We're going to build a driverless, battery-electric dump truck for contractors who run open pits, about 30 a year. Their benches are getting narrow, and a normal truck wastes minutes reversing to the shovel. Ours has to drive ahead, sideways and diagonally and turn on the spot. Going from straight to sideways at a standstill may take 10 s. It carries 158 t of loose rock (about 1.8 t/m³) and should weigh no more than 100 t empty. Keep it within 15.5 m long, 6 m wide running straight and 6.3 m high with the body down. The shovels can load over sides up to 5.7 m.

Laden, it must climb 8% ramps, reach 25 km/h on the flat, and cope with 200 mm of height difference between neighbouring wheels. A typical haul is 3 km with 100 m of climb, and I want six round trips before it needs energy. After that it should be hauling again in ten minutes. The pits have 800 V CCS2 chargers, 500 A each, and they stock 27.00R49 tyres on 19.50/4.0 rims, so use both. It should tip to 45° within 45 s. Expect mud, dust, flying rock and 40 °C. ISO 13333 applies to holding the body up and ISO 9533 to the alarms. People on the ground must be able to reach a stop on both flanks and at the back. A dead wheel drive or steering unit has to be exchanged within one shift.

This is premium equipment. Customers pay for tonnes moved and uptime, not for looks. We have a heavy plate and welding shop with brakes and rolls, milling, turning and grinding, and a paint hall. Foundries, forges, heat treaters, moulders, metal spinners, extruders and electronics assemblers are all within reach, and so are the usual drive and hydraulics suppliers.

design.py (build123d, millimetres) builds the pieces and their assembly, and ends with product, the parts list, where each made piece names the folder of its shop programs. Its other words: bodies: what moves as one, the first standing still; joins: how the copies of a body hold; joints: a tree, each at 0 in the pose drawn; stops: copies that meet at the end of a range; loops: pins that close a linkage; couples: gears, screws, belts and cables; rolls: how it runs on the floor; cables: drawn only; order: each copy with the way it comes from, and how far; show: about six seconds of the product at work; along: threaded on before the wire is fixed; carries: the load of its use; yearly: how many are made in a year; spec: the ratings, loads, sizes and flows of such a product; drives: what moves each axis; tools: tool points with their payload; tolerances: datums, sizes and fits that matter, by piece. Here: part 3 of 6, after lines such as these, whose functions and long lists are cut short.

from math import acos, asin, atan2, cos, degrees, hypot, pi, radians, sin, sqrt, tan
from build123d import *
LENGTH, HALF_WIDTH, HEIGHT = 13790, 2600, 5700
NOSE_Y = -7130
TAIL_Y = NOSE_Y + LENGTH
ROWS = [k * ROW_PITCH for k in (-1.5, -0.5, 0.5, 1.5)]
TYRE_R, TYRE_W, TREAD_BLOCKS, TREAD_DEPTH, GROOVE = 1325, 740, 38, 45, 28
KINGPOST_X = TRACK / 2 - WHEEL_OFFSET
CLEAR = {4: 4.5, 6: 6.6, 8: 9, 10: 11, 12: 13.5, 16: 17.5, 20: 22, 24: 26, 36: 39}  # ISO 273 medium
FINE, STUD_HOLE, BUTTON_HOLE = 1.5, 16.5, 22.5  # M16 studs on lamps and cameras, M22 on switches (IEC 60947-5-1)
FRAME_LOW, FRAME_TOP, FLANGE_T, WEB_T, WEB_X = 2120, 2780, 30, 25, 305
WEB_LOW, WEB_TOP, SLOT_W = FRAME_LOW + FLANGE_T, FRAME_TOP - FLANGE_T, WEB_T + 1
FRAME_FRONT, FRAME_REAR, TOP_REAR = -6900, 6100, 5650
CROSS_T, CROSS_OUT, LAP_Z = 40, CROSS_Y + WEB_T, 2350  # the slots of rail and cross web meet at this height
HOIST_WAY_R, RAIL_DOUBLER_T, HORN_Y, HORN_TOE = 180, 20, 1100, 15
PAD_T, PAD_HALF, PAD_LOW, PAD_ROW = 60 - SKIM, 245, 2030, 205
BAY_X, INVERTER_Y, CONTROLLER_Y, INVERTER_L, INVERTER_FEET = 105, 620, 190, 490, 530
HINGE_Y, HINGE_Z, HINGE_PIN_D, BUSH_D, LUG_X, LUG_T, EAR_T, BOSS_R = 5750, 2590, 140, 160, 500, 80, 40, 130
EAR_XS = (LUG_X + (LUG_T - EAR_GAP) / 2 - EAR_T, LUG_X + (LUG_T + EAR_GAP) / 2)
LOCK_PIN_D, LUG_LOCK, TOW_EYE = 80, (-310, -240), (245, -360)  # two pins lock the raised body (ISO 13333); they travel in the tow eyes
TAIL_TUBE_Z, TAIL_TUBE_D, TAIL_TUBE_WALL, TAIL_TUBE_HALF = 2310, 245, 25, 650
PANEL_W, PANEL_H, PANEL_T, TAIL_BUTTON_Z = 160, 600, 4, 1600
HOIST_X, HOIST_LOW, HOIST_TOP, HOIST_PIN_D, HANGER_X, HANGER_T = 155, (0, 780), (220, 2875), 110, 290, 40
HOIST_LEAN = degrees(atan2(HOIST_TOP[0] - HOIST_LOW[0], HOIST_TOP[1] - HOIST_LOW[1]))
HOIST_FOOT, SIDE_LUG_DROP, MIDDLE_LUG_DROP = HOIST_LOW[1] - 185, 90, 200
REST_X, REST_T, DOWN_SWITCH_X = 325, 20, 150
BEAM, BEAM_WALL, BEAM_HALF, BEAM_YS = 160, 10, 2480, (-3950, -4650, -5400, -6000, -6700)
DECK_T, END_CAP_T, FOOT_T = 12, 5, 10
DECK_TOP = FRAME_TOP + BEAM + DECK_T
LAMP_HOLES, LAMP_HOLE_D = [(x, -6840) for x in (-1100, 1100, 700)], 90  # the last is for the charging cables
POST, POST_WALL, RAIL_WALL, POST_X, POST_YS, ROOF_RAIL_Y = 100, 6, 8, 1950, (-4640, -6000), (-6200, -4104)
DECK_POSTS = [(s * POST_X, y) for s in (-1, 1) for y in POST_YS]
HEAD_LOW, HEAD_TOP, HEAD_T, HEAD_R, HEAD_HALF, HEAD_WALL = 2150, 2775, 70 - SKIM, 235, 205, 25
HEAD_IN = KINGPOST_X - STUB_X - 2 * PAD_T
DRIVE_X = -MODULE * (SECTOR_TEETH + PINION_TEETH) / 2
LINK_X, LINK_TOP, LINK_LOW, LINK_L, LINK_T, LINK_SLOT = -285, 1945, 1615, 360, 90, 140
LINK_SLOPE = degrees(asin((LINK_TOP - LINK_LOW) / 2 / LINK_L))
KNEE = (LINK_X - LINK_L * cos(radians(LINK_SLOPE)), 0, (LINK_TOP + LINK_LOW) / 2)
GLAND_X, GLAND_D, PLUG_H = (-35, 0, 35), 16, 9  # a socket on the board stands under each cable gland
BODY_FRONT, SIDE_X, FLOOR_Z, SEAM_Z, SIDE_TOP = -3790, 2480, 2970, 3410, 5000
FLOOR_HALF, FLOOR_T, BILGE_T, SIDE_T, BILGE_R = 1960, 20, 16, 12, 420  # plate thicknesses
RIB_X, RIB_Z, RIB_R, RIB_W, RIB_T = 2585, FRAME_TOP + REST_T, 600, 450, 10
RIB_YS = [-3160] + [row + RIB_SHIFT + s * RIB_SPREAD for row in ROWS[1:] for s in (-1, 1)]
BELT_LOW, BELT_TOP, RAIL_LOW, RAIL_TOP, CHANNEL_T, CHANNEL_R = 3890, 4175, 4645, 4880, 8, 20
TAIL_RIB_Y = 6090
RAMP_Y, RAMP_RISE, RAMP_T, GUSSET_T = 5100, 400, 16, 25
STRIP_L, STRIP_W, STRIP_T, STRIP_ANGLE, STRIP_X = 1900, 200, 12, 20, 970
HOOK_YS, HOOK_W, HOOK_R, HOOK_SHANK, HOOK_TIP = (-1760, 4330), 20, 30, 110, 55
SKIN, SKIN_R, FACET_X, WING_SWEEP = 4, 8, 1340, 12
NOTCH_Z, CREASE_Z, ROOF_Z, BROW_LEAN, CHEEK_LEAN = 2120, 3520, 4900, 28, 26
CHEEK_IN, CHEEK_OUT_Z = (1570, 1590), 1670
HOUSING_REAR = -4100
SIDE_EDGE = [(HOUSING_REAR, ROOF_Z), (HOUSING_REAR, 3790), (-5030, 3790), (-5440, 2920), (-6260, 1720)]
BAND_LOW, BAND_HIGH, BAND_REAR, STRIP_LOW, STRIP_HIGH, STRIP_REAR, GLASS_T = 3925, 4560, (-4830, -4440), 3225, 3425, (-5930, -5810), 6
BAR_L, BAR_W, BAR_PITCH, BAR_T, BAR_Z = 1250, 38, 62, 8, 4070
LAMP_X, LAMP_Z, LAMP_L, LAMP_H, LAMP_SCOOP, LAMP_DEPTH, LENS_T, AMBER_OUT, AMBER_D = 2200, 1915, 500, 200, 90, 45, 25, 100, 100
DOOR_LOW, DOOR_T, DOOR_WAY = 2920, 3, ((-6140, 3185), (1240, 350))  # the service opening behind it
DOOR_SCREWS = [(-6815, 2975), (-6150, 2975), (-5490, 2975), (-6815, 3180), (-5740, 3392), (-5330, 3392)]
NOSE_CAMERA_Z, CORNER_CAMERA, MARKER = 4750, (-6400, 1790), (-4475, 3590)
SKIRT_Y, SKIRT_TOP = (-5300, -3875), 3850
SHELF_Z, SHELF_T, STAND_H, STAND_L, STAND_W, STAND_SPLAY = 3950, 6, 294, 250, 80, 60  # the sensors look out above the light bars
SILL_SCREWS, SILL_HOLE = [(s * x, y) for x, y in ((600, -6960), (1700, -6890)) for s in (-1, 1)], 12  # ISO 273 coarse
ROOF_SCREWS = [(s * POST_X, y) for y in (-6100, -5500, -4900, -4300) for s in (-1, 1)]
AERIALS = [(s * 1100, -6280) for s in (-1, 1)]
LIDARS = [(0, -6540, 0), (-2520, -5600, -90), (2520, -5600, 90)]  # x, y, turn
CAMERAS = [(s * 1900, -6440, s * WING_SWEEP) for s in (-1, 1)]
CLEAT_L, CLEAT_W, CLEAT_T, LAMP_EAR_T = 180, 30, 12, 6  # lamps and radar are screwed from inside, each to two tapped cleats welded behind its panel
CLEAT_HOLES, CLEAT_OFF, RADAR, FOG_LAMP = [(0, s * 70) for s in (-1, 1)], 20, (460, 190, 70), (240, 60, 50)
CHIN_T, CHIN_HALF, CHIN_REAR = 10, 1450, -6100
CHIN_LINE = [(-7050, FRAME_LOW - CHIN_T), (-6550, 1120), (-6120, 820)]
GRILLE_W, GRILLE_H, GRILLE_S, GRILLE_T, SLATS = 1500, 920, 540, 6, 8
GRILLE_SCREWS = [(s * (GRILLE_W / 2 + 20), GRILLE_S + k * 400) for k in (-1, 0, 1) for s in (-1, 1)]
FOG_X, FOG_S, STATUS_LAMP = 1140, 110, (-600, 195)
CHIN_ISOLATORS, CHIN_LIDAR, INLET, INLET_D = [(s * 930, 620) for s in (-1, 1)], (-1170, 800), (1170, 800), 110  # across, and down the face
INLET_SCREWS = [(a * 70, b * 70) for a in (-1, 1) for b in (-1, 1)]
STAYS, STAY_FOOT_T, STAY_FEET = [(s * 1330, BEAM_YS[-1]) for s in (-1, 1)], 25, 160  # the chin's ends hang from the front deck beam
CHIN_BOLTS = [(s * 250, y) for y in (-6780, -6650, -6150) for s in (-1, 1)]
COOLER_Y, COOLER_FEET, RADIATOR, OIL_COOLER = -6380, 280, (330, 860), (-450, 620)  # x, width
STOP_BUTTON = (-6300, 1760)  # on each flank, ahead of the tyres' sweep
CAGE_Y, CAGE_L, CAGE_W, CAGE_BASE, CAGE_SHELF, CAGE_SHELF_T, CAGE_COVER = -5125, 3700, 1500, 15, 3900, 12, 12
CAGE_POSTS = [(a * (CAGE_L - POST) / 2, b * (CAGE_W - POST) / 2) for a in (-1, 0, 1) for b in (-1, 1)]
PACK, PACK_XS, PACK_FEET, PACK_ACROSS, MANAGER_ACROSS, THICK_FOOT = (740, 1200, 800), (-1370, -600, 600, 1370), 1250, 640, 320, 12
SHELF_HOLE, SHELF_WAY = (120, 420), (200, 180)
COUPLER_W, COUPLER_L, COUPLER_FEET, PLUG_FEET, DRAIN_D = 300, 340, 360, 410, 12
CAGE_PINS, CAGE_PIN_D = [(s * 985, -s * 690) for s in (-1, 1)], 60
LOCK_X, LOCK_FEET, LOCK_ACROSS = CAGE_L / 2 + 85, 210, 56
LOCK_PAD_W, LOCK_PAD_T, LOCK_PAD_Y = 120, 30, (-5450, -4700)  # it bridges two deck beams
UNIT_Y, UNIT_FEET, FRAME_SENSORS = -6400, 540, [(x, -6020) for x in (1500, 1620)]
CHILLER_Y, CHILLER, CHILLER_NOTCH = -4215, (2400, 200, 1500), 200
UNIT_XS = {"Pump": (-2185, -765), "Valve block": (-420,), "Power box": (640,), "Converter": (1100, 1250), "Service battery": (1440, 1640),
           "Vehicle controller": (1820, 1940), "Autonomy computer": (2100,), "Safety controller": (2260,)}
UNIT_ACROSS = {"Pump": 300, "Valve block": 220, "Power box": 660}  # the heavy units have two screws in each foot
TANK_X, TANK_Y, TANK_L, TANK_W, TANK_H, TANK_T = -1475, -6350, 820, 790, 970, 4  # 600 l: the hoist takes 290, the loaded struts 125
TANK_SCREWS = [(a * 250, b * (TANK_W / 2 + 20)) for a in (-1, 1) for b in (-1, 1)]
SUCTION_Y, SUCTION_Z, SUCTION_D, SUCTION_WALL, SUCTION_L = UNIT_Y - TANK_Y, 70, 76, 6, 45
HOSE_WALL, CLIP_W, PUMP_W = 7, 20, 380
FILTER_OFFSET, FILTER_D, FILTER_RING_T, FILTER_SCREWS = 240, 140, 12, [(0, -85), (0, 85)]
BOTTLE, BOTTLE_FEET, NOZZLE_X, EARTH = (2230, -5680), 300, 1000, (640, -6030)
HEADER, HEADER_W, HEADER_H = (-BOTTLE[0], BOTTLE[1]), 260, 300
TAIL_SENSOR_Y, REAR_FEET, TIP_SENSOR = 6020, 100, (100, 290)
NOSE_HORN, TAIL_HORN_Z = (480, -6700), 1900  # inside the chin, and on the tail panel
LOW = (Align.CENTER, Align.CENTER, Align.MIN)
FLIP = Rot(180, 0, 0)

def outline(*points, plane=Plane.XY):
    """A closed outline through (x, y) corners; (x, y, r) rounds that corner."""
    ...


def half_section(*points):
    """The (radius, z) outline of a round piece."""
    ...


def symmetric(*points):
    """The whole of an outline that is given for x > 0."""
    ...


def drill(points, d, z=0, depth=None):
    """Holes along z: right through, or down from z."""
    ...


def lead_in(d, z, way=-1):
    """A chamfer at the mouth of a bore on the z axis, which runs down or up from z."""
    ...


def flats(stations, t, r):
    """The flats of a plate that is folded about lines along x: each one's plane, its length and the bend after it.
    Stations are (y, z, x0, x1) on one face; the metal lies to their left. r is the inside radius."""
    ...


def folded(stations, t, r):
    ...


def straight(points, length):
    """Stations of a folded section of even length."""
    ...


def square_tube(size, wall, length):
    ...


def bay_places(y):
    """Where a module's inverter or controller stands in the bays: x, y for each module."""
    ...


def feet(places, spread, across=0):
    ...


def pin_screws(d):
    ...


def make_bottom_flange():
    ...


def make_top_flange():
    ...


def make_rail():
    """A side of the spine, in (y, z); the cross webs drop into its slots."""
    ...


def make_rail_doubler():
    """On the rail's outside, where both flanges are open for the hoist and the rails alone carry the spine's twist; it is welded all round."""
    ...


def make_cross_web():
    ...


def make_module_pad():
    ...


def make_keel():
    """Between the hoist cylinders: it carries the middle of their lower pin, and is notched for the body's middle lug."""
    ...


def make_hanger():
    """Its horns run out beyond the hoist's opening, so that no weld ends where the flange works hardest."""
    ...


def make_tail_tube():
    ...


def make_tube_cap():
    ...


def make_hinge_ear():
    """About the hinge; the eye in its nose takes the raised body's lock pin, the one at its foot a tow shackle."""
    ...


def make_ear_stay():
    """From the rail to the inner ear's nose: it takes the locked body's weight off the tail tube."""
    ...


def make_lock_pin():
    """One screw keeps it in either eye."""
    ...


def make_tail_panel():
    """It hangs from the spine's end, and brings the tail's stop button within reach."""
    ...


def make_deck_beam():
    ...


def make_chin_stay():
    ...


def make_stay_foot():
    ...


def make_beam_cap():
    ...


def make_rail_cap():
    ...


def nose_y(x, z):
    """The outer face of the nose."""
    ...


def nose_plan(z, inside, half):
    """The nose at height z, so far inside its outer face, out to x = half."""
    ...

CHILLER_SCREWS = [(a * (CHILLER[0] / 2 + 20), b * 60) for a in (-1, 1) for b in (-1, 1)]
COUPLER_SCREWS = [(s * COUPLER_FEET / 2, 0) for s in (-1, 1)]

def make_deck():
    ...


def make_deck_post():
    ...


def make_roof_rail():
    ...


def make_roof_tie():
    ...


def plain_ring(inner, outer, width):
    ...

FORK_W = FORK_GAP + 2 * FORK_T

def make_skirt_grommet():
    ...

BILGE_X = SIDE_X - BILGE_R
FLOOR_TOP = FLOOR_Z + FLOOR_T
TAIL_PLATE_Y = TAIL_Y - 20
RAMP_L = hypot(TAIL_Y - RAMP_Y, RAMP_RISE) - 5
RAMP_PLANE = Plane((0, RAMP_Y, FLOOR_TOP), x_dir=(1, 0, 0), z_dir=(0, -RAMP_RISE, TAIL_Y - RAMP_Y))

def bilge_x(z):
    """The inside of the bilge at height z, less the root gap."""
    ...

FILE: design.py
def make_ramp():
    with BuildPart() as part:
        with BuildSketch():
            with BuildLine():
                for s in (-1, 1):
                    edge = [(s * bilge_x(FLOOR_TOP + RAMP_L * f * RAMP_PLANE.y_dir.Z), RAMP_L * f) for f in [(k / 12) ** 2 for k in range(13)]]
                    for k in range(0, 12, 2):
                        ThreePointArc(*edge[k:k + 3])
                for x, y in (edge[0], edge[-1]):
                    Line((-x, y), (x, y))
            make_face()
        extrude(amount=RAMP_T)
    return part.part


def under_ramp(y):
    return y, FLOOR_TOP + RAMP_RISE * (y - RAMP_Y) / (TAIL_Y - RAMP_Y)


def make_ramp_gusset():
    """Over a hinge lug: it makes ramp, floor and tail plate one box that takes the hinge's thrust."""
    front, rear = RAMP_Y + 300, TAIL_PLATE_Y - RAMP_T
    with BuildPart() as part:
        extrude(outline((front, FLOOR_TOP), (rear, FLOOR_TOP), under_ramp(rear), under_ramp(front)), GUSSET_T)
    return part.part


def make_tail_plate():
    """It closes the room under the ramp."""
    (_, top), r = under_ramp(TAIL_PLATE_Y - RAMP_T), BILGE_R - BILGE_T
    with BuildPart() as part:
        with BuildSketch():
            add(outline(*symmetric((SIDE_X - BILGE_T, FLOOR_Z + BILGE_T, r), (SIDE_X - BILGE_T, BELT_LOW))))
            add(outline(*symmetric((HALF_WIDTH, top), (HALF_WIDTH, SIDE_TOP))), mode=Mode.SUBTRACT)
            add(outline(*symmetric((FLOOR_HALF, FLOOR_Z), (FLOOR_HALF, FLOOR_TOP))), mode=Mode.SUBTRACT)
        extrude(amount=RAMP_T)
    return part.part


def make_wear_strip():
    with BuildPart() as part:
        with BuildSketch():
            RectangleRounded(STRIP_L, STRIP_W, 20)
        extrude(amount=STRIP_T)
    return part.part


def make_hinge_lug():
    """Its toe swings up between the ears' noses, and there takes the lock pin."""
    front, rear, top = RIB_YS[-1] + RIB_W / 2 - HINGE_Y, TAIL_RIB_Y - HINGE_Y, FLOOR_Z - HINGE_Z
    y, z = LUG_LOCK
    with BuildPart() as part:
        extrude(outline((front, top), (front, RIB_Z - HINGE_Z - 20), (y - 115, z, 75), (y, z - 115, 75), (-60, -BOSS_R), (BOSS_R, -BOSS_R, 125), (BOSS_R, 20), (rear, RIB_Z - HINGE_Z), (rear, top)), LUG_T)
        drill([(0, 0)], BUSH_D)
        drill([LUG_LOCK], LOCK_PIN_D)
        drill([TIP_SENSOR], 12)
        lead_in(BUSH_D, LUG_T)
        lead_in(BUSH_D, 0, 1)
    return part.part


def hoist_lug(drop):
    """From rib to rib, with the pin midway, so that both ribs lift alike."""
    front, rear = RIB_YS[2] + RIB_W / 2, RIB_YS[3] - RIB_W / 2
    y, z = HOIST_TOP
    with BuildPart() as part:
        extrude(outline((front, FLOOR_Z), (front, RIB_Z + 20), (y - 100, z - drop), (y + 100, z - drop), (rear, RIB_Z + 20), (rear, FLOOR_Z)), HANGER_T)
        drill([HOIST_TOP], HOIST_PIN_D)
    return part.part


def make_hoist_lug():
    with BuildPart() as part:
        add(hoist_lug(SIDE_LUG_DROP))
        drill([(HOIST_TOP[0] + y, HOIST_TOP[1] + z) for y, z in pin_screws(HOIST_PIN_D)], 12)
    return part.part


def make_middle_lug():
    return hoist_lug(MIDDLE_LUG_DROP)


def make_side_hook():
    """Its shank hangs from the top rail, and is welded to the body's side."""
    tip = (2 * HOOK_R, HOOK_TIP - HOOK_SHANK)
    with BuildPart() as part:
        with BuildSketch():
            with Locations((HOOK_R, -HOOK_SHANK)):
                Circle(HOOK_R + HOOK_W / 2)
                Circle(HOOK_R - HOOK_W / 2, mode=Mode.SUBTRACT)
                Rectangle(4 * HOOK_R, 2 * HOOK_R, align=(Align.CENTER, Align.MIN), mode=Mode.SUBTRACT)
            Rectangle(HOOK_W, HOOK_SHANK, align=(Align.CENTER, Align.MAX))
            with Locations(tip):
                Rectangle(HOOK_W, HOOK_TIP, align=(Align.CENTER, Align.MAX))
                Circle(HOOK_W / 2)
        extrude(amount=HOOK_W)
    return part.part


# ================================================================ front housing
def lean(z):
    return nose_y(0, z) - NOSE_Y


WING_L = (HALF_WIDTH - SKIN - FACET_X) / cos(radians(WING_SWEEP))
WING_PLACE = Pos(FACET_X, NOSE_Y, 0) * Rot(0, 0, WING_SWEEP)
MITRE = SKIN * tan(radians(WING_SWEEP)) + 0.05


def wing_station(z, start=MITRE):
    shift = lean(z) * sin(radians(WING_SWEEP))
    return lean(z) * cos(radians(WING_SWEEP)), z, shift + start, shift + WING_L


NOSE = [(nose_y(0, z), z, -FACET_X, FACET_X) for z in (ROOF_Z, CREASE_Z, NOTCH_Z)], SKIN, SKIN_R
LEFT_WING = [wing_station(ROOF_Z), wing_station(CREASE_Z), wing_station(NOTCH_Z), wing_station(CHEEK_IN[1], CHEEK_IN[0] - FACET_X)], SKIN, SKIN_R
RIGHT_WING = [(y, z, -x1, -x0) for y, z, x0, x1 in LEFT_WING[0]], SKIN, SKIN_R


def facet(panel, k, z):
    """A plane on the outside of a panel's k-th flat, its origin at height z: x along the folds, y up the face, z outward."""
    plane = flats(*panel)[k][0]
    return Plane(plane.origin + plane.y_dir * ((z - plane.origin.Z) / plane.y_dir.Z), x_dir=(1, 0, 0), z_dir=-plane.z_dir)


def wing_x(x, z):
    """Where the truck's x lies along the left wing's folds."""
    return (x - FACET_X) / cos(radians(WING_SWEEP)) + lean(z) * sin(radians(WING_SWEEP))


BAND_MID, STRIP_MID = (BAND_LOW + BAND_HIGH) / 2, (STRIP_LOW + STRIP_HIGH) / 2
BAND_H = (BAND_HIGH - BAND_LOW) / cos(radians(BROW_LEAN))
WING_MID = (FACET_X + HALF_WIDTH) / 2
LEAD_D, PANE_HOLE, PANE_GROWTH = 20, 8, 0.005
CENTRE_SCREWS = [(k * 800, s * (BAND_H / 2 - 50)) for k in (-1.5, -0.5, 0.5, 1.5) for s in (-1, 1)]  # the front panes come off for service
WING_SCREWS = [(wing_x(WING_MID, BAND_MID) + a * 500, b * (BAND_H / 2 - 50)) for a in (-1, 1) for b in (-1, 1)]


def make_nose():
    with BuildPart() as part:
        add(folded(*NOSE))
        with BuildSketch(facet(NOSE, 0, BAND_MID)):
            RectangleRounded(2 * FACET_X - 300, BAND_H - 160, 60)
            with Locations(*CENTRE_SCREWS):
                Circle(3)
        with BuildSketch(facet(NOSE, 0, NOSE_CAMERA_Z)):
            Circle(STUD_HOLE / 2)
        with BuildSketch(facet(NOSE, 1, STRIP_MID)):
            RectangleRounded(400, STRIP_HIGH - STRIP_LOW - 60, 20)
        extrude(amount=-SKIN, mode=Mode.SUBTRACT)
    return part.part


def lamp_plan(out):
    """A head lamp's pocket, with x outboard; it runs out in a scoop toward the middle."""
    x0, x1, y = -LAMP_L / 2 - LAMP_SCOOP - out, LAMP_L / 2 + out, LAMP_H / 2 + out
    return outline((x0, -y, 30 + out), (x1, -y, 70 + out), (x1, y, 70 + out), (x0, y, 30 + out))


def make_left_wing():
    rise = (CHEEK_OUT_Z - CHEEK_IN[1]) / cos(radians(CHEEK_LEAN))
    _, _, inner, outer = LEFT_WING[0][-1]
    with BuildPart() as part:
        add(folded(*LEFT_WING))
        with BuildSketch(facet(LEFT_WING, 0, BAND_MID)):
            with Locations((wing_x(WING_MID, BAND_MID), 0)):
                RectangleRounded(WING_L - 340, BAND_H - 160, 60)
            with Locations(*WING_SCREWS):
                Circle(3)
        with BuildSketch(facet(LEFT_WING, 1, STRIP_MID)):
            with Locations((WING_L / 2, 0)):
                Circle(LEAD_D / 2)
        with BuildSketch(facet(LEFT_WING, 2, LAMP_Z)):
            with Locations((wing_x(LAMP_X, LAMP_Z), 0)):
                add(lamp_plan(0))
        with BuildSketch(facet(LEFT_WING, 2, CHEEK_IN[1])):
            Polygon((inner, 0), (inner, -10), (outer + 10, -10), (outer + 10, rise), align=None)
        extrude(amount=-SKIN, mode=Mode.SUBTRACT)
    return part.part


def make_right_wing():
    with BuildPart() as part:
        add(make_left_wing())
        mirror(about=Plane.YZ, mode=Mode.REPLACE)
    return part.part


def corner(z, out=0):
    """The housing's front corner in (y, z)."""
    return nose_y(HALF_WIDTH - SKIN, z) - out, z


SIDE_BAR_Y = -5750


def make_housing_side():
    with BuildPart() as part:
        with BuildSketch():
            add(outline(corner(ROOF_Z), corner(CREASE_Z), corner(NOTCH_Z), corner(CHEEK_OUT_Z), *SIDE_EDGE[::-1]))
            add(outline((*corner(BAND_LOW + 70, -130), 50), (BAND_REAR[0] - 100, BAND_LOW + 70, 50), (BAND_REAR[1] - 200, BAND_HIGH - 70, 30), (*corner(BAND_HIGH - 70, -130), 50)), mode=Mode.SUBTRACT)
            with Locations(DOOR_WAY[0]):
                RectangleRounded(*DOOR_WAY[1], 40, mode=Mode.SUBTRACT)
        extrude(amount=SKIN)
        drill([CORNER_CAMERA], STUD_HOLE)
        drill([STOP_BUTTON], BUTTON_HOLE)
        drill(DOOR_SCREWS, 6)
    return part.part


def make_side_door():
    """Its upper seam runs on from the dark strip, its lower one at the deck."""
    (y1, z1), (y0, z0) = SIDE_EDGE[2:4]
    rear = lambda z: (y0 + (y1 - y0) * (z - z0) / (z1 - z0), z)
    with BuildPart() as part:
        extrude(outline(corner(DOOR_LOW), rear(DOOR_LOW), rear(STRIP_HIGH), corner(STRIP_HIGH)), DOOR_T)
        drill(DOOR_SCREWS, CLEAR[6])
    return part.part


HATCH = (CAGE_L + 80, CAGE_W + 80)


def make_roof():
    side = HALF_WIDTH - SKIN
    with BuildPart() as part:
        with BuildSketch():
            add(outline(*symmetric(*nose_plan(ROOF_Z, 4.7, side), (side, HOUSING_REAR))))
            with Locations((0, CAGE_Y)):
                RectangleRounded(*HATCH, 20, mode=Mode.SUBTRACT)
        extrude(amount=SKIN)
        drill(ROOF_SCREWS, CLEAR[8])
        drill(AERIALS, STUD_HOLE)
    return part.part


def make_housing_back():
    inner, side = SIDE_X - SKIN - 3, HALF_WIDTH - SKIN - 3
    with BuildPart() as part:
        with BuildSketch():
            add(outline(*symmetric((POST_X, DECK_TOP), (POST_X, FLOOR_Z + SKIN + 3), (inner, FLOOR_Z + SKIN + 3, BILGE_R - SKIN - 3), (inner, SKIRT_TOP + 5), (side, SKIRT_TOP + 5),
                                   (side, ROOF_Z - SKIN))))
            with Locations((0, DECK_TOP + 850)), GridLocations(560, 80, 4, 14):
                SlotOverall(500, 45, mode=Mode.SUBTRACT)  # the chiller's warm air leaves here
        extrude(amount=SKIN)
    return part.part


def make_sill():
    """A ledge inside the nose; it lies on the deck and is screwed from below."""
    side = HALF_WIDTH - SKIN
    with BuildPart() as part:
        extrude(outline(*symmetric(*nose_plan(DECK_TOP, 4.1, side), (side, -5500), (side - 170, -5500), (side - 170, -6730), (1200, -6900))), DECK_T)
        drill(SILL_SCREWS, 10)
    return part.part


def turned_feet(places, spread):
    return [(x + s * spread / 2 * cos(radians(turn)), y + s * spread / 2 * sin(radians(turn))) for x, y, turn in places for s in (-1, 1)]


SENSOR_FEET = 190


def make_sensor_shelf():
    side = HALF_WIDTH - SKIN
    with BuildPart() as part:
        extrude(outline(*symmetric(*nose_plan(SHELF_Z + SHELF_T, 4.7, side), (side, -5350), (2200, -5350), (2200, -6300, 100), (1400, -6480))), SHELF_T)
    return part.part


STAND = straight(symmetric((STAND_L / 2 + STAND_SPLAY + 45, SHELF_T), (STAND_L / 2 + STAND_SPLAY, SHELF_T), (STAND_L / 2, STAND_H)), STAND_W), SHELF_T, SKIN_R
STAND_TOP = SHELF_Z + SHELF_T + STAND_H


def make_sensor_stand():
    with BuildPart() as part:
        add(folded(*STAND))
        drill(feet([(0, 0)], SENSOR_FEET), 6)
    return part.part


def pane_slots(points):
    """The further from the pane's middle, the longer: they leave the acrylic room to grow"""
    middle = sum(x for x, _ in points) / len(points)
    with BuildSketch() as slots:
        for x, y in points:
            with Locations((x, y)):
                SlotCenterToCenter(PANE_GROWTH * abs(x - middle), PANE_HOLE)
    return slots.sketch


def make_centre_window():
    with BuildPart() as part:
        Box(2 * FACET_X - 2, BAND_H, GLASS_T, align=LOW)
        extrude(pane_slots(CENTRE_SCREWS), GLASS_T, mode=Mode.SUBTRACT)
    return part.part


BAR_DROP = (BAR_Z - BAND_MID) / cos(radians(BROW_LEAN))


def make_wing_window():
    rise = hypot(BAND_HIGH - BAND_LOW, (lean(BAND_HIGH) - lean(BAND_LOW)) * cos(radians(WING_SWEEP))) / 2
    with BuildPart() as part:
        extrude(outline((wing_x(FACET_X + 3, BAND_LOW), -rise), (wing_x(HALF_WIDTH - SKIN, BAND_LOW), -rise), (wing_x(HALF_WIDTH - SKIN, BAND_HIGH), rise), (wing_x(FACET_X + 3, BAND_HIGH), rise)), GLASS_T)
        drill([(wing_x(WING_MID, BAR_Z), BAR_DROP)], LEAD_D)
        extrude(pane_slots(WING_SCREWS), GLASS_T, mode=Mode.SUBTRACT)
    return part.part


def make_side_window():
    with BuildPart() as part:
        extrude(outline(corner(BAND_LOW, GLASS_T), (BAND_REAR[0], BAND_LOW), (BAND_REAR[1], BAND_HIGH), corner(BAND_HIGH, GLASS_T)), GLASS_T)
        drill([(SIDE_BAR_Y, BAR_Z)], LEAD_D)
    return part.part


def make_centre_strip():
    with BuildPart() as part:
        Box(2 * FACET_X - 2, STRIP_HIGH - STRIP_LOW, GLASS_T, align=LOW)
    return part.part

def make_wing_strip():
    with BuildPart() as part:
        Box(WING_L - 2, STRIP_HIGH - STRIP_LOW, GLASS_T, align=LOW)
        Hole(LEAD_D / 2)
    return part.part


def make_side_strip():
    with BuildPart() as part:
        extrude(outline(corner(STRIP_LOW, GLASS_T), (STRIP_REAR[0], STRIP_LOW), (STRIP_REAR[1], STRIP_HIGH), corner(STRIP_HIGH, GLASS_T)), GLASS_T)
    return part.part


def make_light_bar():
    """Bought: three LED bars on two ties."""
    with BuildPart() as part:
        with GridLocations(0, BAR_PITCH, 1, 3):
            Box(BAR_L, BAR_W, BAR_T, align=LOW)
        with GridLocations(BAR_L - 8, 0, 2, 1):
            Box(8, 2 * BAR_PITCH, 2, align=LOW)
    return part.part


def make_side_light():
    slant = (BAND_REAR[1] - BAND_REAR[0]) / (BAND_HIGH - BAND_LOW)
    rear = lambda z, inside: (BAND_REAR[0] + slant * (z - BAND_LOW) - inside, z)
    pitch, half = BAR_PITCH * cos(radians(BROW_LEAN)), BAR_W * cos(radians(BROW_LEAN)) / 2
    with BuildPart() as part:
        with BuildSketch():
            for z in (BAR_Z - pitch, BAR_Z, BAR_Z + pitch):
                add(outline(corner(z - half, -15), rear(z - half, 200), rear(z + half, 200), corner(z + half, -15)))
            add(outline(rear(BAR_Z - pitch - half, 230), rear(BAR_Z - pitch - half, 160), rear(BAND_HIGH - 90, 160), rear(BAND_HIGH - 90, 230)))
        extrude(amount=BAR_T)
    return part.part


HEAD_LAMP_CLEATS = [Pos(x, 0, -SKIN) for x in (-LAMP_L / 2 - LAMP_SCOOP - 5 - CLEAT_OFF, LAMP_L / 2 + 5 + CLEAT_OFF)]
RADAR_CLEATS = [Pos(s * (RADAR[0] / 2 + CLEAT_OFF), 0) for s in (-1, 1)]
FOG_LAMP_CLEATS = [Pos(0, s * (FOG_LAMP[1] / 2 + CLEAT_OFF)) * Rot(0, 0, 90) for s in (-1, 1)]


def make_lamp_cleat():
    with BuildPart() as part:
        with BuildSketch():
            RectangleRounded(CLEAT_W, CLEAT_L, 5)
        extrude(amount=CLEAT_T)
        drill(CLEAT_HOLES, 8)
    return part.part


def lamp_ears(cleats):
    """A bought unit's two ears, which lie behind the cleats."""
    with Locations(*[cleat * Pos(0, 0, -CLEAT_T) for cleat in cleats]):
        Box(2 * CLEAT_OFF + 10, CLEAT_L, LAMP_EAR_T, align=(Align.CENTER, Align.CENTER, Align.MAX))
        drill(CLEAT_HOLES, CLEAR[8], 0, LAMP_EAR_T)


def make_head_lamp():
    """Bought: LED head lamp; it is screwed behind the cheek, and its lens stands in a pocket."""
    inner, floor = -LAMP_L / 2, -SKIN - LAMP_DEPTH
    with BuildPart() as pocket:
        extrude(Pos(0, 0, floor) * lamp_plan(-1), LAMP_DEPTH)
        extrude(outline((inner - LAMP_SCOOP, -SKIN), (inner, floor), (LAMP_L, floor), (LAMP_L, -SKIN), plane=Plane.XZ), LAMP_H, both=True, mode=Mode.INTERSECT)
    with BuildPart() as part:
        extrude(Pos(0, 0, -SKIN - 110) * lamp_plan(5), 110)
        lamp_ears(HEAD_LAMP_CLEATS)
        add(pocket.part, mode=Mode.SUBTRACT)
        with BuildSketch(Plane.XY.offset(floor)):
            RectangleRounded(LAMP_L - 50, LAMP_H - 30, 55)
        extrude(amount=LENS_T)
    return part.part


def make_amber_lens():
    with BuildPart() as part:
        revolve(half_section((0, 0), (AMBER_D / 2, 0), (AMBER_D / 2, 15, 12), (0, 15)), Axis.Z)
    return part.part


def make_fog_lamp():
    with BuildPart() as part:
        with BuildSketch():
            SlotOverall(*FOG_LAMP[:2])
        extrude(amount=-FOG_LAMP[2])
        with BuildSketch():
            SlotOverall(199, 29)
        extrude(amount=CHIN_T)
        lamp_ears(FOG_LAMP_CLEATS)
    return part.part


def stud_unit(profile, stud, length):
    """A round bought part on a threaded stud."""
    with BuildPart() as part:
        revolve(half_section((0, -length), (stud / 2, -length), (stud / 2, 0), *profile), Axis.Z)
    return part.part


def make_corner_camera():
    with BuildPart() as part:
        add(stud_unit([(45, 0), (45, 30, 8), (30, 30), (30, 40), (42, 40), (42, 90, 30), (0, 90)], 16, 20))
    return part.part


def make_nose_camera():
    return stud_unit([(28, 0), (28, 14, 10), (0, 14)], 16, 20)


def make_chin_lidar():
    return stud_unit([(50, 0), (50, 65, 40), (0, 65)], 16, 20)


def make_status_lamp():
    return stud_unit([(30, 0), (30, 30, 20), (0, 30)], 16, 20)


def make_aerial():
    return stud_unit([(75, 0), (75, 30, 24), (0, 30)], 16, 20)


def make_marker_lamp():
    with BuildPart() as part:
        add(stud_unit([(20, 0), (20, 5), (0, 5)], 16, 20))
        with BuildSketch():
            RectangleRounded(150, 100, 20)
        extrude(amount=15)
    return part.part


def make_stop_button():
    return stud_unit([(30, 0), (30, 8), (14, 8), (14, 25), (30, 25), (30, 42, 12), (0, 42)], 22, 50)


def make_isolator():
    with BuildPart() as part:
        add(stud_unit([(45, 0), (45, 20, 5), (0, 20)], 22, 50))
        with Locations((0, 0, 20)):
            Box(110, 22, 30, align=LOW)
    return part.part


def footed(width, depth, height, spread, screw=10, foot=FOOT_T, across=0):
    """A bought box with a foot at each end."""
    with BuildPart() as part:
        with BuildSketch():
            RectangleRounded(width, depth, min(width, depth) / 12)
        extrude(amount=height)
        Box(across + 3 * screw if across else min(width - 10, 120), spread + 3 * screw, foot, align=LOW)
        drill(feet([(0, 0)], spread, across), CLEAR[screw])
    return part.part


def make_lidar():
    with BuildPart() as part:
        add(footed(130, 140, 30, SENSOR_FEET, 6))
        with Locations((0, 0, 30)):
            Cylinder(60, 200, align=LOW)
    return part.part


def make_camera():
    with BuildPart() as part:
        add(footed(80, 130, 150, SENSOR_FEET, 6))
        with Locations(Plane.YZ.shift_origin((0, 0, 110))):
            Cylinder(28, 75, align=(Align.CENTER, Align.CENTER, Align.MAX))
    return part.part


def make_radar():
    with BuildPart() as part:
        Box(*RADAR, align=(Align.CENTER, Align.CENTER, Align.MAX))
        lamp_ears(RADAR_CLEATS)
    return part.part


def make_tail_sensor():
    """Bought: lidar, camera and tail lamps in one case."""
    with BuildPart() as part:
        add(footed(140, 160, 110, 2 * REAR_FEET))
        with Locations((0, 0, 110)):
            Cylinder(55, 70, align=LOW)
    return part.part


def make_tip_sensor():
    """Bought: body inclinometer."""
    return stud_unit([(40, 0), (40, 50, 6), (0, 50)], 12, 20)


def make_frame_sensor():
    """Bought: inertial unit; the body's angle is read against it."""
    return stud_unit([(40, 0), (40, 50, 6), (0, 50)], 12, 10)


def make_down_switch():
    """Bought: it senses the rib that lies 8 above it when the body is seated."""
    return stud_unit([(20, 0), (20, REST_T - 8, 2), (0, REST_T - 8)], 12, FLANGE_T + 15)


SKIRT = straight([(BILGE_X - 60, FLOOR_Z), (SIDE_X, FLOOR_Z), (SIDE_X, SKIRT_TOP)], SKIRT_Y[1] - SKIRT_Y[0]), SKIN, BILGE_R - SKIN
SKIRT_TURN = 48
SKIRT_KNEE = RIB_Z + RIB_R - RIB_R * tan(radians(SKIRT_TURN / 2))
SKIRT_CAP = straight([(RIB_X - (SKIRT_KNEE - DECK_TOP) * tan(radians(SKIRT_TURN)), DECK_TOP), (RIB_X, SKIRT_KNEE), (RIB_X, SKIRT_TOP)], RIB_W), SKIN, RIB_R - SKIN


def make_skirt():
    with BuildPart() as part:
        add(folded(*SKIRT))
        with Locations(Plane.XZ.shift_origin((0, 0, MARKER[1])).offset(-SIDE_X)):
            Cylinder(GLAND_D / 2, 3 * SKIN, mode=Mode.SUBTRACT)  # the marker lamp's lead
    return part.part


def make_skirt_cap():
    with BuildPart() as part:
        add(folded(*SKIRT_CAP))
        with Locations(Plane.XZ.shift_origin((0, 0, MARKER[1])).offset(-RIB_X)):
            Cylinder(STUD_HOLE / 2, 3 * SKIN, mode=Mode.SUBTRACT)
    return part.part


def make_skirt_web():
    (foot, _, *_), (x, knee, *_), _ = SKIRT_CAP[0]
    inside = SKIN / cos(radians(SKIRT_TURN))
    with BuildPart() as part:
        with BuildSketch():
            add(outline((BILGE_X - 60, DECK_TOP), (foot - inside, DECK_TOP), (x - SKIN, knee + SKIN * tan(radians(SKIRT_TURN / 2)), RIB_R - SKIN), (x - SKIN, SKIRT_TOP), (BILGE_X - 60, SKIRT_TOP)))
            add(outline((0, FLOOR_Z), (SIDE_X, FLOOR_Z, BILGE_R), (SIDE_X, SKIRT_TOP + 1), (0, SKIRT_TOP + 1)), mode=Mode.SUBTRACT)
        extrude(amount=RIB_T)
    return part.part


# ================================================================ chin guard
CHIN = [(*CHIN_LINE[0], -CHIN_HALF, CHIN_HALF), (*CHIN_LINE[1], -CHIN_HALF, CHIN_HALF), (*CHIN_LINE[2], 200 - CHIN_HALF, CHIN_HALF - 200)], CHIN_T, 25
CHIN_LEAN = atan2(CHIN_LINE[1][0] - CHIN_LINE[0][0], CHIN_LINE[0][1] - CHIN_LINE[1][1])
CHIN_FACE = flats(*CHIN)[0][0]  # x across, y down the face, z inward


def make_chin():
    with BuildPart() as part:
        add(folded(*CHIN))
        with BuildSketch(CHIN_FACE):
            with Locations((0, GRILLE_S)):
                RectangleRounded(GRILLE_W, GRILLE_H, 20)
            with Locations((-FOG_X, FOG_S), (FOG_X, FOG_S)):
                SlotOverall(200, 30)
            for places, d in ((GRILLE_SCREWS, 10), (CHIN_ISOLATORS, BUTTON_HOLE), ([CHIN_LIDAR], STUD_HOLE), ([INLET], INLET_D), ([(INLET[0] + x, INLET[1] + s) for x, s in INLET_SCREWS], 6)):
                with Locations(*places):
                    Circle(d / 2)
        extrude(amount=CHIN_T, mode=Mode.SUBTRACT)
    return part.part


def make_grille():
    pitch = GRILLE_H / SLATS
    with BuildPart() as part:
        with BuildSketch():
            RectangleRounded(GRILLE_W + 80, GRILLE_H + 60, 20)
            with GridLocations(GRILLE_W / 2, pitch, 2, SLATS):
                RectangleRounded(GRILLE_W / 2 - 24, pitch - 36, 8, mode=Mode.SUBTRACT)
        extrude(amount=GRILLE_T)
        drill([(x, s - GRILLE_S) for x, s in GRILLE_SCREWS], CLEAR[10])
        drill([(STATUS_LAMP[0], STATUS_LAMP[1] - GRILLE_S)], STUD_HOLE)
    return part.part


def make_charging_inlet():
    """Bought: CCS2 inlet (IEC 62196-3) under its cap"""
    r = INLET_D / 2 - 1
    with BuildPart() as part:
        revolve(half_section((0, -120), (r, -120), (r, 0), (r + 10, 0), (r + 10, 40, 10), (0, 40)), Axis.Z)
        with BuildSketch():
            RectangleRounded(170, 170, 15)
        extrude(amount=6)
        drill(INLET_SCREWS, CLEAR[6])
    return part.part


def chin_inside(s):
    return tuple(CHIN_FACE.from_local_coords((0, s, CHIN_T)))[1:]


def make_chin_side():
    top, low = chin_inside(6), chin_inside(flats(*CHIN)[0][1])
    with BuildPart() as part:
        extrude(outline(top, low, (CHIN_REAR, low[1]), (CHIN_REAR, FRAME_LOW - CHIN_T), (top[0], FRAME_LOW - CHIN_T)), CHIN_T)
    return part.part


def make_chin_top():
    with BuildPart() as part:
        with BuildSketch():
            add(outline(*symmetric((CHIN_HALF, chin_inside(CHIN_T * tan(CHIN_LEAN))[0]), (CHIN_HALF, CHIN_REAR))))
            with Locations(*LAMP_HOLES):
                Circle(LAMP_HOLE_D / 2, mode=Mode.SUBTRACT)
        extrude(amount=CHIN_T)
        drill(CHIN_BOLTS + feet(STAYS, STAY_FEET), CLEAR[16])
        drill(COOLER_SCREWS, 10)
        drill([NOSE_HORN], STUD_HOLE)
    return part.part


COOLER_SCREWS = feet([(x + s * (w / 2 - 60), COOLER_Y) for x, w in (RADIATOR, OIL_COOLER) for s in (-1, 1)], COOLER_FEET)


def cooler(width, core):
    """Bought: a finned core with its electric fan; it hangs by its top rail."""
    with BuildPart() as part:
        with Locations((0, core / 2 - 100, -470)):
            Box(width, core, 820)
        with Locations((0, -100, -470)), Locations(*[(0, 0, k * 90) for k in range(-4, 5)]):
            Box(width - 80, 16, 20, mode=Mode.SUBTRACT)
        with Locations((0, 0, -30)):
            Box(width, 200, 60)
        with Locations((0, 0, -5)):
            Box(width, COOLER_FEET + 40, 10)
        with Locations(Plane.XZ.shift_origin((0, 0, -470)).offset(50 - core)):
            Cylinder(width / 2 - 30, 100)
        drill(feet([(s * (width / 2 - 60), 0) for s in (-1, 1)], COOLER_FEET), CLEAR[10])
    return part.part


def make_radiator():
    return cooler(RADIATOR[1], 190)


def make_oil_cooler():
    return cooler(OIL_COOLER[1], 100)


# ================================================================ battery
CAGE_FLOOR = DECK_TOP + CAGE_BASE
PACK_SCREWS, MANAGER_SCREWS = feet([(x, 0) for x in PACK_XS], PACK_FEET, PACK_ACROSS), feet([(0, 0)], UNIT_FEET, MANAGER_ACROSS)
PLUG_SCREWS = feet([(0, 0)], PLUG_FEET)


def make_cage_base():
    with BuildPart() as part:
        with BuildSketch():
            RectangleRounded(CAGE_L + 30, CAGE_W + 30, 15)
            RectangleRounded(COUPLER_W - 20, COUPLER_L - 20, 20, mode=Mode.SUBTRACT)
            with Locations(*COUPLER_SCREWS):
                Circle(20, mode=Mode.SUBTRACT)
        extrude(amount=CAGE_BASE)
        drill(CAGE_PINS, CAGE_PIN_D + 1)
        drill(PACK_SCREWS, 12)
        drill(PLUG_SCREWS, 10)
    return part.part


def make_cage_post():
    """Rain that comes in at the twist lock's slot drains at its foot."""
    with BuildPart() as part:
        add(square_tube(POST, POST_WALL, ROOF_Z - CAGE_COVER - CAGE_FLOOR))
        with Locations(Plane.XZ.shift_origin((0, 0, DRAIN_D))):
            Hole(DRAIN_D / 2)
    return part.part


def make_cage_rail():
    return square_tube(POST, POST_WALL, (CAGE_L - 3 * POST) / 2)


def make_cage_tie():
    return square_tube(POST, POST_WALL, CAGE_W - 2 * POST)


def make_cage_shelf():
    with BuildPart() as part:
        with BuildSketch():
            Rectangle(CAGE_L - 20, CAGE_W - 20)
            with Locations(*CAGE_POSTS):
                Rectangle(POST + 2, POST + 2, mode=Mode.SUBTRACT)
            with GridLocations(2 * SHELF_HOLE[0], 2 * SHELF_HOLE[1], 2, 2):
                RectangleRounded(*SHELF_WAY, 20, mode=Mode.SUBTRACT)
        extrude(amount=CAGE_SHELF_T)
        drill(PACK_SCREWS, 12)
        drill(MANAGER_SCREWS, 10)
    return part.part


def make_rock_cover():
    with BuildPart() as part:
        with BuildSketch():
            RectangleRounded(HATCH[0] - 20, HATCH[1] - 20, 15)
            with Locations(*CAGE_POSTS):
                SlotOverall(70, 44, mode=Mode.SUBTRACT)  # for the swap crane's twist locks
        extrude(amount=CAGE_COVER)
    return part.part


def make_hatch_flap():
    """Bought: a rubber frame, bonded to the cover's rim; it laps over the roof and sheds rain and dust."""
    with BuildPart() as part:
        with BuildSketch():
            RectangleRounded(HATCH[0] + 60, HATCH[1] + 60, 30)
            RectangleRounded(HATCH[0] - 100, HATCH[1] - 100, 10, mode=Mode.SUBTRACT)
        extrude(amount=6)
    return part.part


CAGE_PIN_OUTSIDE = [(14, -DECK_T - 10), (15, -DECK_T - 9), (15, 0), (CAGE_PIN_D / 2, 0), (CAGE_PIN_D / 2, 20), (4, 80)]


def make_cage_pin():
    with BuildPart() as part:
        revolve(half_section((0, -DECK_T - 10), *CAGE_PIN_OUTSIDE, (0, 80)), Axis.Z)
    return part.part


def make_battery_pack():
    with BuildPart() as part:
        add(footed(*PACK, PACK_FEET, 12, THICK_FOOT, PACK_ACROSS))
    return part.part


def make_battery_manager():
    return footed(400, 500, 700, UNIT_FEET, across=MANAGER_ACROSS)


def make_deck_coupler():
    """Bought quick connector for power, coolant and signals: the half that hangs under the deck."""
    with BuildPart() as part:
        with BuildSketch():
            RectangleRounded(COUPLER_W, COUPLER_L, 20)
        extrude(amount=110 + DECK_T)
        with Locations((0, 0, 95)):
            Box(COUPLER_FEET + 30, 120, 15, align=LOW)
        drill(COUPLER_SCREWS, 10)
    return part.part


def make_cage_coupler():
    with BuildPart() as part:
        add(footed(COUPLER_W + 20, COUPLER_L + 20, 200, PLUG_FEET))
        Box(COUPLER_W - 40, COUPLER_L - 40, CAGE_BASE, align=(Align.CENTER, Align.CENTER, Align.MAX))
    return part.part


def make_chiller():
    """Bought: it stands on the truck, behind the cage, and blows out through the housing's back; its hoses leave in the notch."""
    with BuildPart() as part:
        Box(*CHILLER, align=LOW)
        Box(CHILLER[0] + 80, CHILLER[1] - 40, FOOT_T, align=LOW)
        Box(CHILLER_NOTCH, CHILLER[1], CHILLER_NOTCH, align=LOW, mode=Mode.SUBTRACT)
        with BuildSketch(), Locations(*CHILLER_SCREWS):
            SlotOverall(18, CLEAR[10])
        extrude(amount=FOOT_T, mode=Mode.SUBTRACT)
    return part.part


def make_battery_lock():
    """Bought: swing clamp, shut by spring and opened by oil; its toe holds the cage's base down."""
    with BuildPart() as part:
        add(footed(110, 150, 140, LOCK_FEET, 16, THICK_FOOT, LOCK_ACROSS))
        toe = CAGE_BASE - LOCK_PAD_T
        extrude(outline((-105, toe), (-72, toe), (-72, 20), (-50, 20), (-50, 90), (-105, 60), plane=Plane.XZ), 40, both=True)
    return part.part


# ================================================================ power units
def make_inverter():
    with BuildPart() as part:
        add(footed(180, INVERTER_L, 330, INVERTER_FEET))
    return part.part


def make_pump():
    """Bought: 110 kW motor on a piston pump."""
    with BuildPart() as part:
        add(footed(PUMP_W, 480, 240, UNIT_FEET, across=UNIT_ACROSS["Pump"]))
        with Locations((0, 0, 240)):
            Cylinder(180, 560, align=LOW)
        with Locations(Plane.YZ.shift_origin((0, 0, FOOT_T + SUCTION_Z)).offset(PUMP_W / 2)):
            Cylinder(SUCTION_D / 2, SUCTION_L, align=LOW)
    return part.part


HOSE_L = UNIT_XS["Pump"][1] - TANK_X - (PUMP_W + TANK_L) / 2  # pushed home against tank and pump


def make_suction_hose():
    return plain_ring(SUCTION_D, SUCTION_D + 2 * HOSE_WALL, HOSE_L)


def make_suction_clip():
    """Bought, and drawn tight."""
    d = SUCTION_D + 2 * HOSE_WALL - 1
    with BuildPart() as part:
        add(plain_ring(d, d + 2, CLIP_W))
        with Locations(Plane.YZ.shift_origin((0, d / 2 + 6, CLIP_W / 2))):
            Cylinder(5.5, 40)
    return part.part


def make_valve_block():
    return footed(280, 480, 420, UNIT_FEET, across=UNIT_ACROSS["Valve block"])


def make_power_box():
    return footed(760, 500, 800, UNIT_FEET, across=UNIT_ACROSS["Power box"])


def make_converter():
    return footed(130, 500, 380, UNIT_FEET)


def make_service_battery():
    return footed(190, 500, 260, UNIT_FEET)


def make_vehicle_controller():
    return footed(80, 500, 240, UNIT_FEET)


def make_autonomy_computer():
    return footed(180, 500, 360, UNIT_FEET)


def make_safety_controller():
    return footed(90, 500, 240, UNIT_FEET)


def make_fire_bottle():
    with BuildPart() as part:
        add(footed(260, 260, 40, BOTTLE_FEET))
        revolve(half_section((0, 40), (125, 40), (125, 760, 95), (25, 760), (25, 840), (0, 840)), Axis.Z)
    return part.part


def make_header_tank():
    """Bought: it stands above the drives' coolant circuit, fills and vents it, and takes up its expansion."""
    return footed(HEADER_W, HEADER_W, HEADER_H, BOTTLE_FEET)


def make_horn():
    """Bought: it sounds before the truck moves off or tips, and while it reverses or crabs (ISO 9533)."""
    return stud_unit([(45, 0), (45, 40), (60, 80), (52, 80), (20, 45), (0, 45)], 16, 20)


def make_fire_nozzle():
    with BuildPart() as part:
        add(stud_unit([(11, 0), (11, 40), (6, 50), (0, 50)], 8, 10))
        with BuildSketch():
            RegularPolygon(12, 6, major_radius=False)
        extrude(amount=10)
    return part.part


def make_tank_base():
    with BuildPart() as part:
        with BuildSketch():
            RectangleRounded(TANK_L + 20, TANK_W + 70, 10)
        extrude(amount=FOOT_T)
        drill(TANK_SCREWS, CLEAR[10])
    return part.part


TANK = straight(symmetric((TANK_L / 2, 0), (TANK_L / 2, TANK_H)), TANK_W), TANK_T, 20


def make_tank_shell():
    with BuildPart() as part:
        add(folded(*TANK))
        drill([(FILTER_OFFSET, 0)], FILTER_D, TANK_H, TANK_T)
        with Locations(Plane.XZ.shift_origin((SUCTION_Y, 0, SUCTION_Z))):
            Hole(SUCTION_D / 2 - SUCTION_WALL)
    return part.part


def make_suction_stub():
    return plain_ring(SUCTION_D - 2 * SUCTION_WALL, SUCTION_D, SUCTION_L)


def make_filter_ring():
    """Welded inside and out, so that the shell closes its tapped holes."""
    with BuildPart() as part:
        add(plain_ring(FILTER_D, FILTER_D + 70, FILTER_RING_T))
        drill(FILTER_SCREWS, 6)
    return part.part


def make_tank_side():
    half, top = TANK_L / 2 - TANK_T, TANK_H - TANK_T
    with BuildPart() as part:
        extrude(outline(*symmetric((half, 0), (half, top, 20))), TANK_T)
    return part.part


def make_tank_filter():
    """Bought: tank-top return filter with its O-ring, breather and filler."""
    with BuildPart() as part:
        revolve(half_section((0, -500), (69, -500), (69, 0), (100, 0), (100, 10), (65, 10), (65, 90, 10), (0, 90)), Axis.Z)
        drill(FILTER_SCREWS, CLEAR[6])
    return part.part


# ================================================================ standard fasteners
def hex_bolt(d, length):
    """ISO 4017."""
    flats_, head = {8: (13, 5.3), 10: (16, 6.4), 12: (18, 7.5), 16: (24, 10), 20: (30, 12.5), 24: (36, 15)}[d]
    with BuildPart() as part:
        with BuildSketch():
            RegularPolygon(flats_ / 2, 6, major_radius=False)
        extrude(amount=head)
        Cylinder(d / 2, length, align=(Align.CENTER, Align.CENTER, Align.MAX))
    return part.part


def cap_screw(d, length):
    """ISO 4762."""
    head, key = {4: (7, 3), 6: (10, 5), 8: (13, 6), 10: (16, 8), 12: (18, 10), 16: (24, 14), 36: (54, 27)}[d]
    with BuildPart() as part:
        Cylinder(head / 2, d, align=LOW)
        Cylinder(d / 2, length, align=(Align.CENTER, Align.CENTER, Align.MAX))
        with BuildSketch(Plane.XY.offset(d)):
            RegularPolygon(key / 2, 6, major_radius=False)
        extrude(amount=-d / 2, mode=Mode.SUBTRACT)
    return part.part


def button_screw():
    """ISO 7380 M6 x 10."""
    with BuildPart() as part:
        add(stud_unit([(5.25, 0), (5.25, 0.5), (4.7, 1.3), (2.3, 3.3), (0, 3.3)], 6, 10))
        with BuildSketch(Plane.XY.offset(3.3)):
            RegularPolygon(2, 6, major_radius=False)
        extrude(amount=-2, mode=Mode.SUBTRACT)
    return part.part


def thin_nut(d):
    """ISO 4035 on a lamp's stud, or the panel nut of a switch."""
    flats_, height = {16: (24, 8), 22: (30, 6)}[d]
    with BuildPart() as part:
        with BuildSketch():
            RegularPolygon(flats_ / 2, 6, major_radius=False)
            Circle(d / 2, mode=Mode.SUBTRACT)
        extrude(amount=height)
    return part.part


def dowel(d, length):
    """ISO 8735, without the thread that draws it out"""
    with BuildPart() as part:
        Cylinder(d / 2, length, align=LOW)
        chamfer(part.edges().filter_by(GeomType.CIRCLE), 2)
    return part.part


# ================================================================ places
SIDES = (-1, 1)  # right, left
MODULES = [(s, row) for s in SIDES for row in ROWS]
MIDDLE, ENDS = (1, 2, 5, 6), (0, 3, 4, 7)
MODULE_PLACES = [Pos(s * KINGPOST_X, row, 0) * Rot(0, 0, 90 - 90 * s) for s, row in MODULES]
AXLE = Plane.YZ.shift_origin((0, 0, TYRE_R)).location
DRIVE = Pos(DRIVE_X, 0, HEAD_LOW + HEAD_T)
LINK_PIVOTS = [(LINK_X, 0, LINK_TOP), KNEE, (LINK_X, 0, LINK_LOW)]
HUB_BEARINGS = [AXLE * Pos(0, 0, 262), AXLE * Pos(0, 0, 550) * FLIP]
HOISTS = [Pos(s * HOIST_X, *HOIST_LOW) * Rot(-HOIST_LEAN, 0, 0) for s in SIDES]
CAGE = Pos(0, CAGE_Y, 0)


def at(points, z=0):
    return [Pos(x, y, z) for x, y in points]


def within(outer, inner):
    return [a * b for a in outer for b in inner]


def along(x):
    """For a plate drawn in (y, z), its thickness toward +x."""
    return Plane.YZ.offset(x).location


def both(x, t):
    return [along(-x - t), along(x)]


def across(y):
    """For a plate drawn in (x, z), its thickness toward -y."""
    return Plane.XZ.offset(-y).location


def lengthwise(y):
    """For a folded section that runs along the truck, on each side."""
    return [Pos(0, y, 0) * Rot(0, 0, -90 * s) for s in SIDES]


def outward(x, y, z):
    """On each side, with z pointing out."""
    return [Plane((s * x, y, z), x_dir=(0, 1, 0), z_dir=(s, 0, 0)).location for s in SIDES]


def paired(place, t=None):
    """A place on the left and its twin on the right; a plate of thickness t is turned over for it."""
    plane, twin = Plane(place), lambda v: Vector(-v.X, v.Y, v.Z)
    if t:
        return [Plane(twin(plane.origin + plane.z_dir * t), x_dir=twin(plane.x_dir), z_dir=-twin(plane.z_dir)).location, place]
    return [Plane(twin(plane.origin), x_dir=-twin(plane.x_dir), z_dir=twin(plane.z_dir)).location, place]


def on_wing(k, z, x, out=0):
    return WING_PLACE * facet(LEFT_WING, k, z).location * Pos(x, 0, out)


def each(piece, places):
    return [place * piece for place in places]


def on_modules(piece, *places, only=range(8)):
    return each(piece, within([MODULE_PLACES[k] for k in only], places))


def on_axle(points, z):
    return within([AXLE], at(points, z))


def on_deck(name):
    return at([(x, UNIT_Y) for x in UNIT_XS[name]], DECK_TOP)


def on_chin(x, s, out=0):
    """On the chin's face, with z pointing out."""
    return CHIN_FACE.location * Pos(x, s, -out) * FLIP


def from_below(points, z):
    return within(at(points, z), [FLIP])


def turned_right(places):
    """The right one of a pair is turned half round, so that it mirrors the left."""
    return [places[0] * Rot(0, 0, 180), places[1]]


HEAD_LAMPS = turned_right(paired(on_wing(2, LAMP_Z, wing_x(LAMP_X, LAMP_Z))))
RADAR_PLACE, FOG_LAMPS = facet(NOSE, 1, STRIP_MID).offset(-SKIN).location, [on_chin(s * FOG_X, FOG_S, -CHIN_T) for s in SIDES]
CLEATS = [place * FLIP for place in within(HEAD_LAMPS, HEAD_LAMP_CLEATS) + within([RADAR_PLACE], RADAR_CLEATS) + within(FOG_LAMPS, FOG_LAMP_CLEATS)]
LIGHT_BARS = paired(on_wing(0, BAR_Z, wing_x(WING_MID, BAR_Z), GLASS_T)) + paired(on_wing(1, STRIP_MID, WING_L / 2, GLASS_T))
PIN_PLACES = [*turned_right(outward(EAR_XS[1] + EAR_T, HINGE_Y, HINGE_Z)), *[along(HANGER_X + HANGER_T) * Pos(y, z) for y, z in (HOIST_LOW, HOIST_TOP)]]
LOCK_PINS = turned_right(outward(EAR_XS[1] + EAR_T, HINGE_Y + TOW_EYE[0], HINGE_Z + TOW_EYE[1]))
CONTROLLERS = [place * Rot(0, 0, 90 - 90 * s) for place, (s, _) in zip(at(bay_places(CONTROLLER_Y), WEB_LOW), MODULES)]
SENSOR_PLACES = [Pos(x, y, STAND_TOP) * Rot(0, 0, turn + 90) for x, y, turn in LIDARS + CAMERAS]
PACK_TIERS = (CAGE_FLOOR, CAGE_SHELF + CAGE_SHELF_T)
CAGE_TIERS = (CAGE_SHELF - POST / 2, ROOF_Z - CAGE_COVER - POST / 2)
TANK_PLACE = Pos(TANK_X, TANK_Y, DECK_TOP + FOOT_T)
TANK_TURNED = TANK_PLACE * Rot(0, 0, 90)
FILTER = TANK_TURNED * Pos(FILTER_OFFSET, 0, TANK_H + FILTER_RING_T)
SUCTION_STUBS = within([TANK_PLACE], turned_right(outward(TANK_L / 2, SUCTION_Y, SUCTION_Z)))
TIE_YS = POST_YS[1], ROOF_RAIL_Y[1] - POST
NOZZLES, NOZZLE_Z = [(s * NOZZLE_X, y) for y in TIE_YS for s in SIDES], ROOF_Z - SKIN - POST
LINKS = [Pos(LINK_PIVOTS[0]) * Rot(0, 180 - LINK_SLOPE, 0), Pos(KNEE) * Rot(0, LINK_SLOPE, 0)]
LINK_PINS = [Pos(pivot) * across(-FORK_W / 2) for pivot in LINK_PIVOTS]
MARKERS, CORNER_CAMERAS, NOSE_CAMERA = outward(RIB_X, *MARKER), outward(HALF_WIDTH, *CORNER_CAMERA), facet(NOSE, 0, NOSE_CAMERA_Z).location
BUTTONS = [*outward(HALF_WIDTH, *STOP_BUTTON), Pos(0, 0, TAIL_BUTTON_Z) * across(FRAME_REAR) * FLIP]
HORNS = [Pos(*NOSE_HORN, FRAME_LOW - CHIN_T) * FLIP, Pos(0, 0, TAIL_HORN_Z) * across(FRAME_REAR) * FLIP]
ISOLATORS, STATUS = [on_chin(*place) for place in CHIN_ISOLATORS], on_chin(*STATUS_LAMP, GRILLE_T)
PANEL_SCREWS = [*within([facet(NOSE, 0, BAND_MID).location], at(CENTRE_SCREWS, GLASS_T)),
                *[paired(on_wing(0, BAND_MID, x, GLASS_T) * Pos(0, y))[n] for n in (0, 1) for x, y in WING_SCREWS],
                *[outward(HALF_WIDTH + DOOR_T, y, z)[n] for n in (0, 1) for y, z in DOOR_SCREWS]]
LOCKS, LOCK_Z = [(s * LOCK_X, CAGE_Y) for s in SIDES], DECK_TOP + LOCK_PAD_T

if __name__ == "__main__":
    m10 = hex_bolt(10, 20)
    assembly = Compound(children=[
        Pos(0, 0, FRAME_LOW) * make_bottom_flange(),  # Bottom flange-1
        Pos(0, 0, WEB_TOP) * make_top_flange(),  # Top flange-1
        *each(make_rail(), both(WEB_X, WEB_T)),  # Rail
        *each(make_cross_web(), [across(row + y) for row in ROWS for y in (CROSS_T - CROSS_OUT, CROSS_OUT)]),  # Cross web
        *each(make_rail_doubler(), both(WEB_X + WEB_T, RAIL_DOUBLER_T)),  # Rail doubler
        *on_modules(make_module_pad(), along(-HEAD_IN - 2 * PAD_T)),  # Module pad
        along(-HANGER_T / 2) * make_keel(),  # Keel-1
        *each(make_hanger(), both(HANGER_X, HANGER_T)),  # Hanger
        Pos(0, HINGE_Y, TAIL_TUBE_Z) * along(-TAIL_TUBE_HALF) * make_tail_tube(),  # Tail tube-1
        *each(make_tube_cap(), outward(TAIL_TUBE_HALF, HINGE_Y, TAIL_TUBE_Z)),  # Tube cap
        *each(make_hinge_ear(), [Pos(0, HINGE_Y, HINGE_Z) * place for x in EAR_XS for place in both(x, EAR_T)]),  # Hinge ear
        *each(make_ear_stay(), paired(across(HINGE_Y - 265), WEB_T)),  # Ear stay
        *each(make_lock_pin(), LOCK_PINS),  # Lock pin
        Plane((0, FRAME_REAR, FRAME_LOW - PANEL_H / 2), x_dir=(0, 0, 1), z_dir=(0, -1, 0)).location * make_tail_panel(),  # Tail panel-1

        *each(make_deck_beam(), [Pos(0, y, FRAME_TOP + BEAM / 2) * along(-BEAM_HALF) for y in BEAM_YS]),  # Deck beam
        *each(make_beam_cap(), [outward(BEAM_HALF, y, FRAME_TOP + BEAM / 2)[n] for n in (0, 1) for y in BEAM_YS]),  # Beam cap
        *each(make_chin_stay(), at(STAYS, FRAME_LOW + STAY_FOOT_T)),  # Chin stay
        *each(make_stay_foot(), at(STAYS, FRAME_LOW)),  # Stay foot
        Pos(0, 0, DECK_TOP - DECK_T) * make_deck(),  # Deck-1
        *each(make_deck_post(), at(DECK_POSTS, DECK_TOP - DECK_T)),  # Deck post
        *each(make_roof_rail(), [Pos(s * POST_X, 0, ROOF_Z - SKIN - POST / 2) * across(ROOF_RAIL_Y[1]) for s in SIDES]),  # Roof rail
        *each(make_rail_cap(), [Pos(s * POST_X, 0, ROOF_Z - SKIN - POST / 2) * across(ROOF_RAIL_Y[0]) for s in SIDES]),  # Rail cap
        *each(make_roof_tie(), [Pos(0, y, ROOF_Z - SKIN - POST / 2) * along(POST / 2 - POST_X) for y in TIE_YS]),  # Roof tie
        *each(make_fire_nozzle(), from_below(NOZZLES, NOZZLE_Z)),  # Fire nozzle
        across(HOUSING_REAR) * make_housing_back(),  # Housing back-1
        *each(make_skirt(), lengthwise(sum(SKIRT_Y) / 2)),  # Skirt
        *each(make_skirt_grommet(), outward(SIDE_X - SKIN, sum(SKIRT_Y) / 2, MARKER[1])),  # Skirt grommet
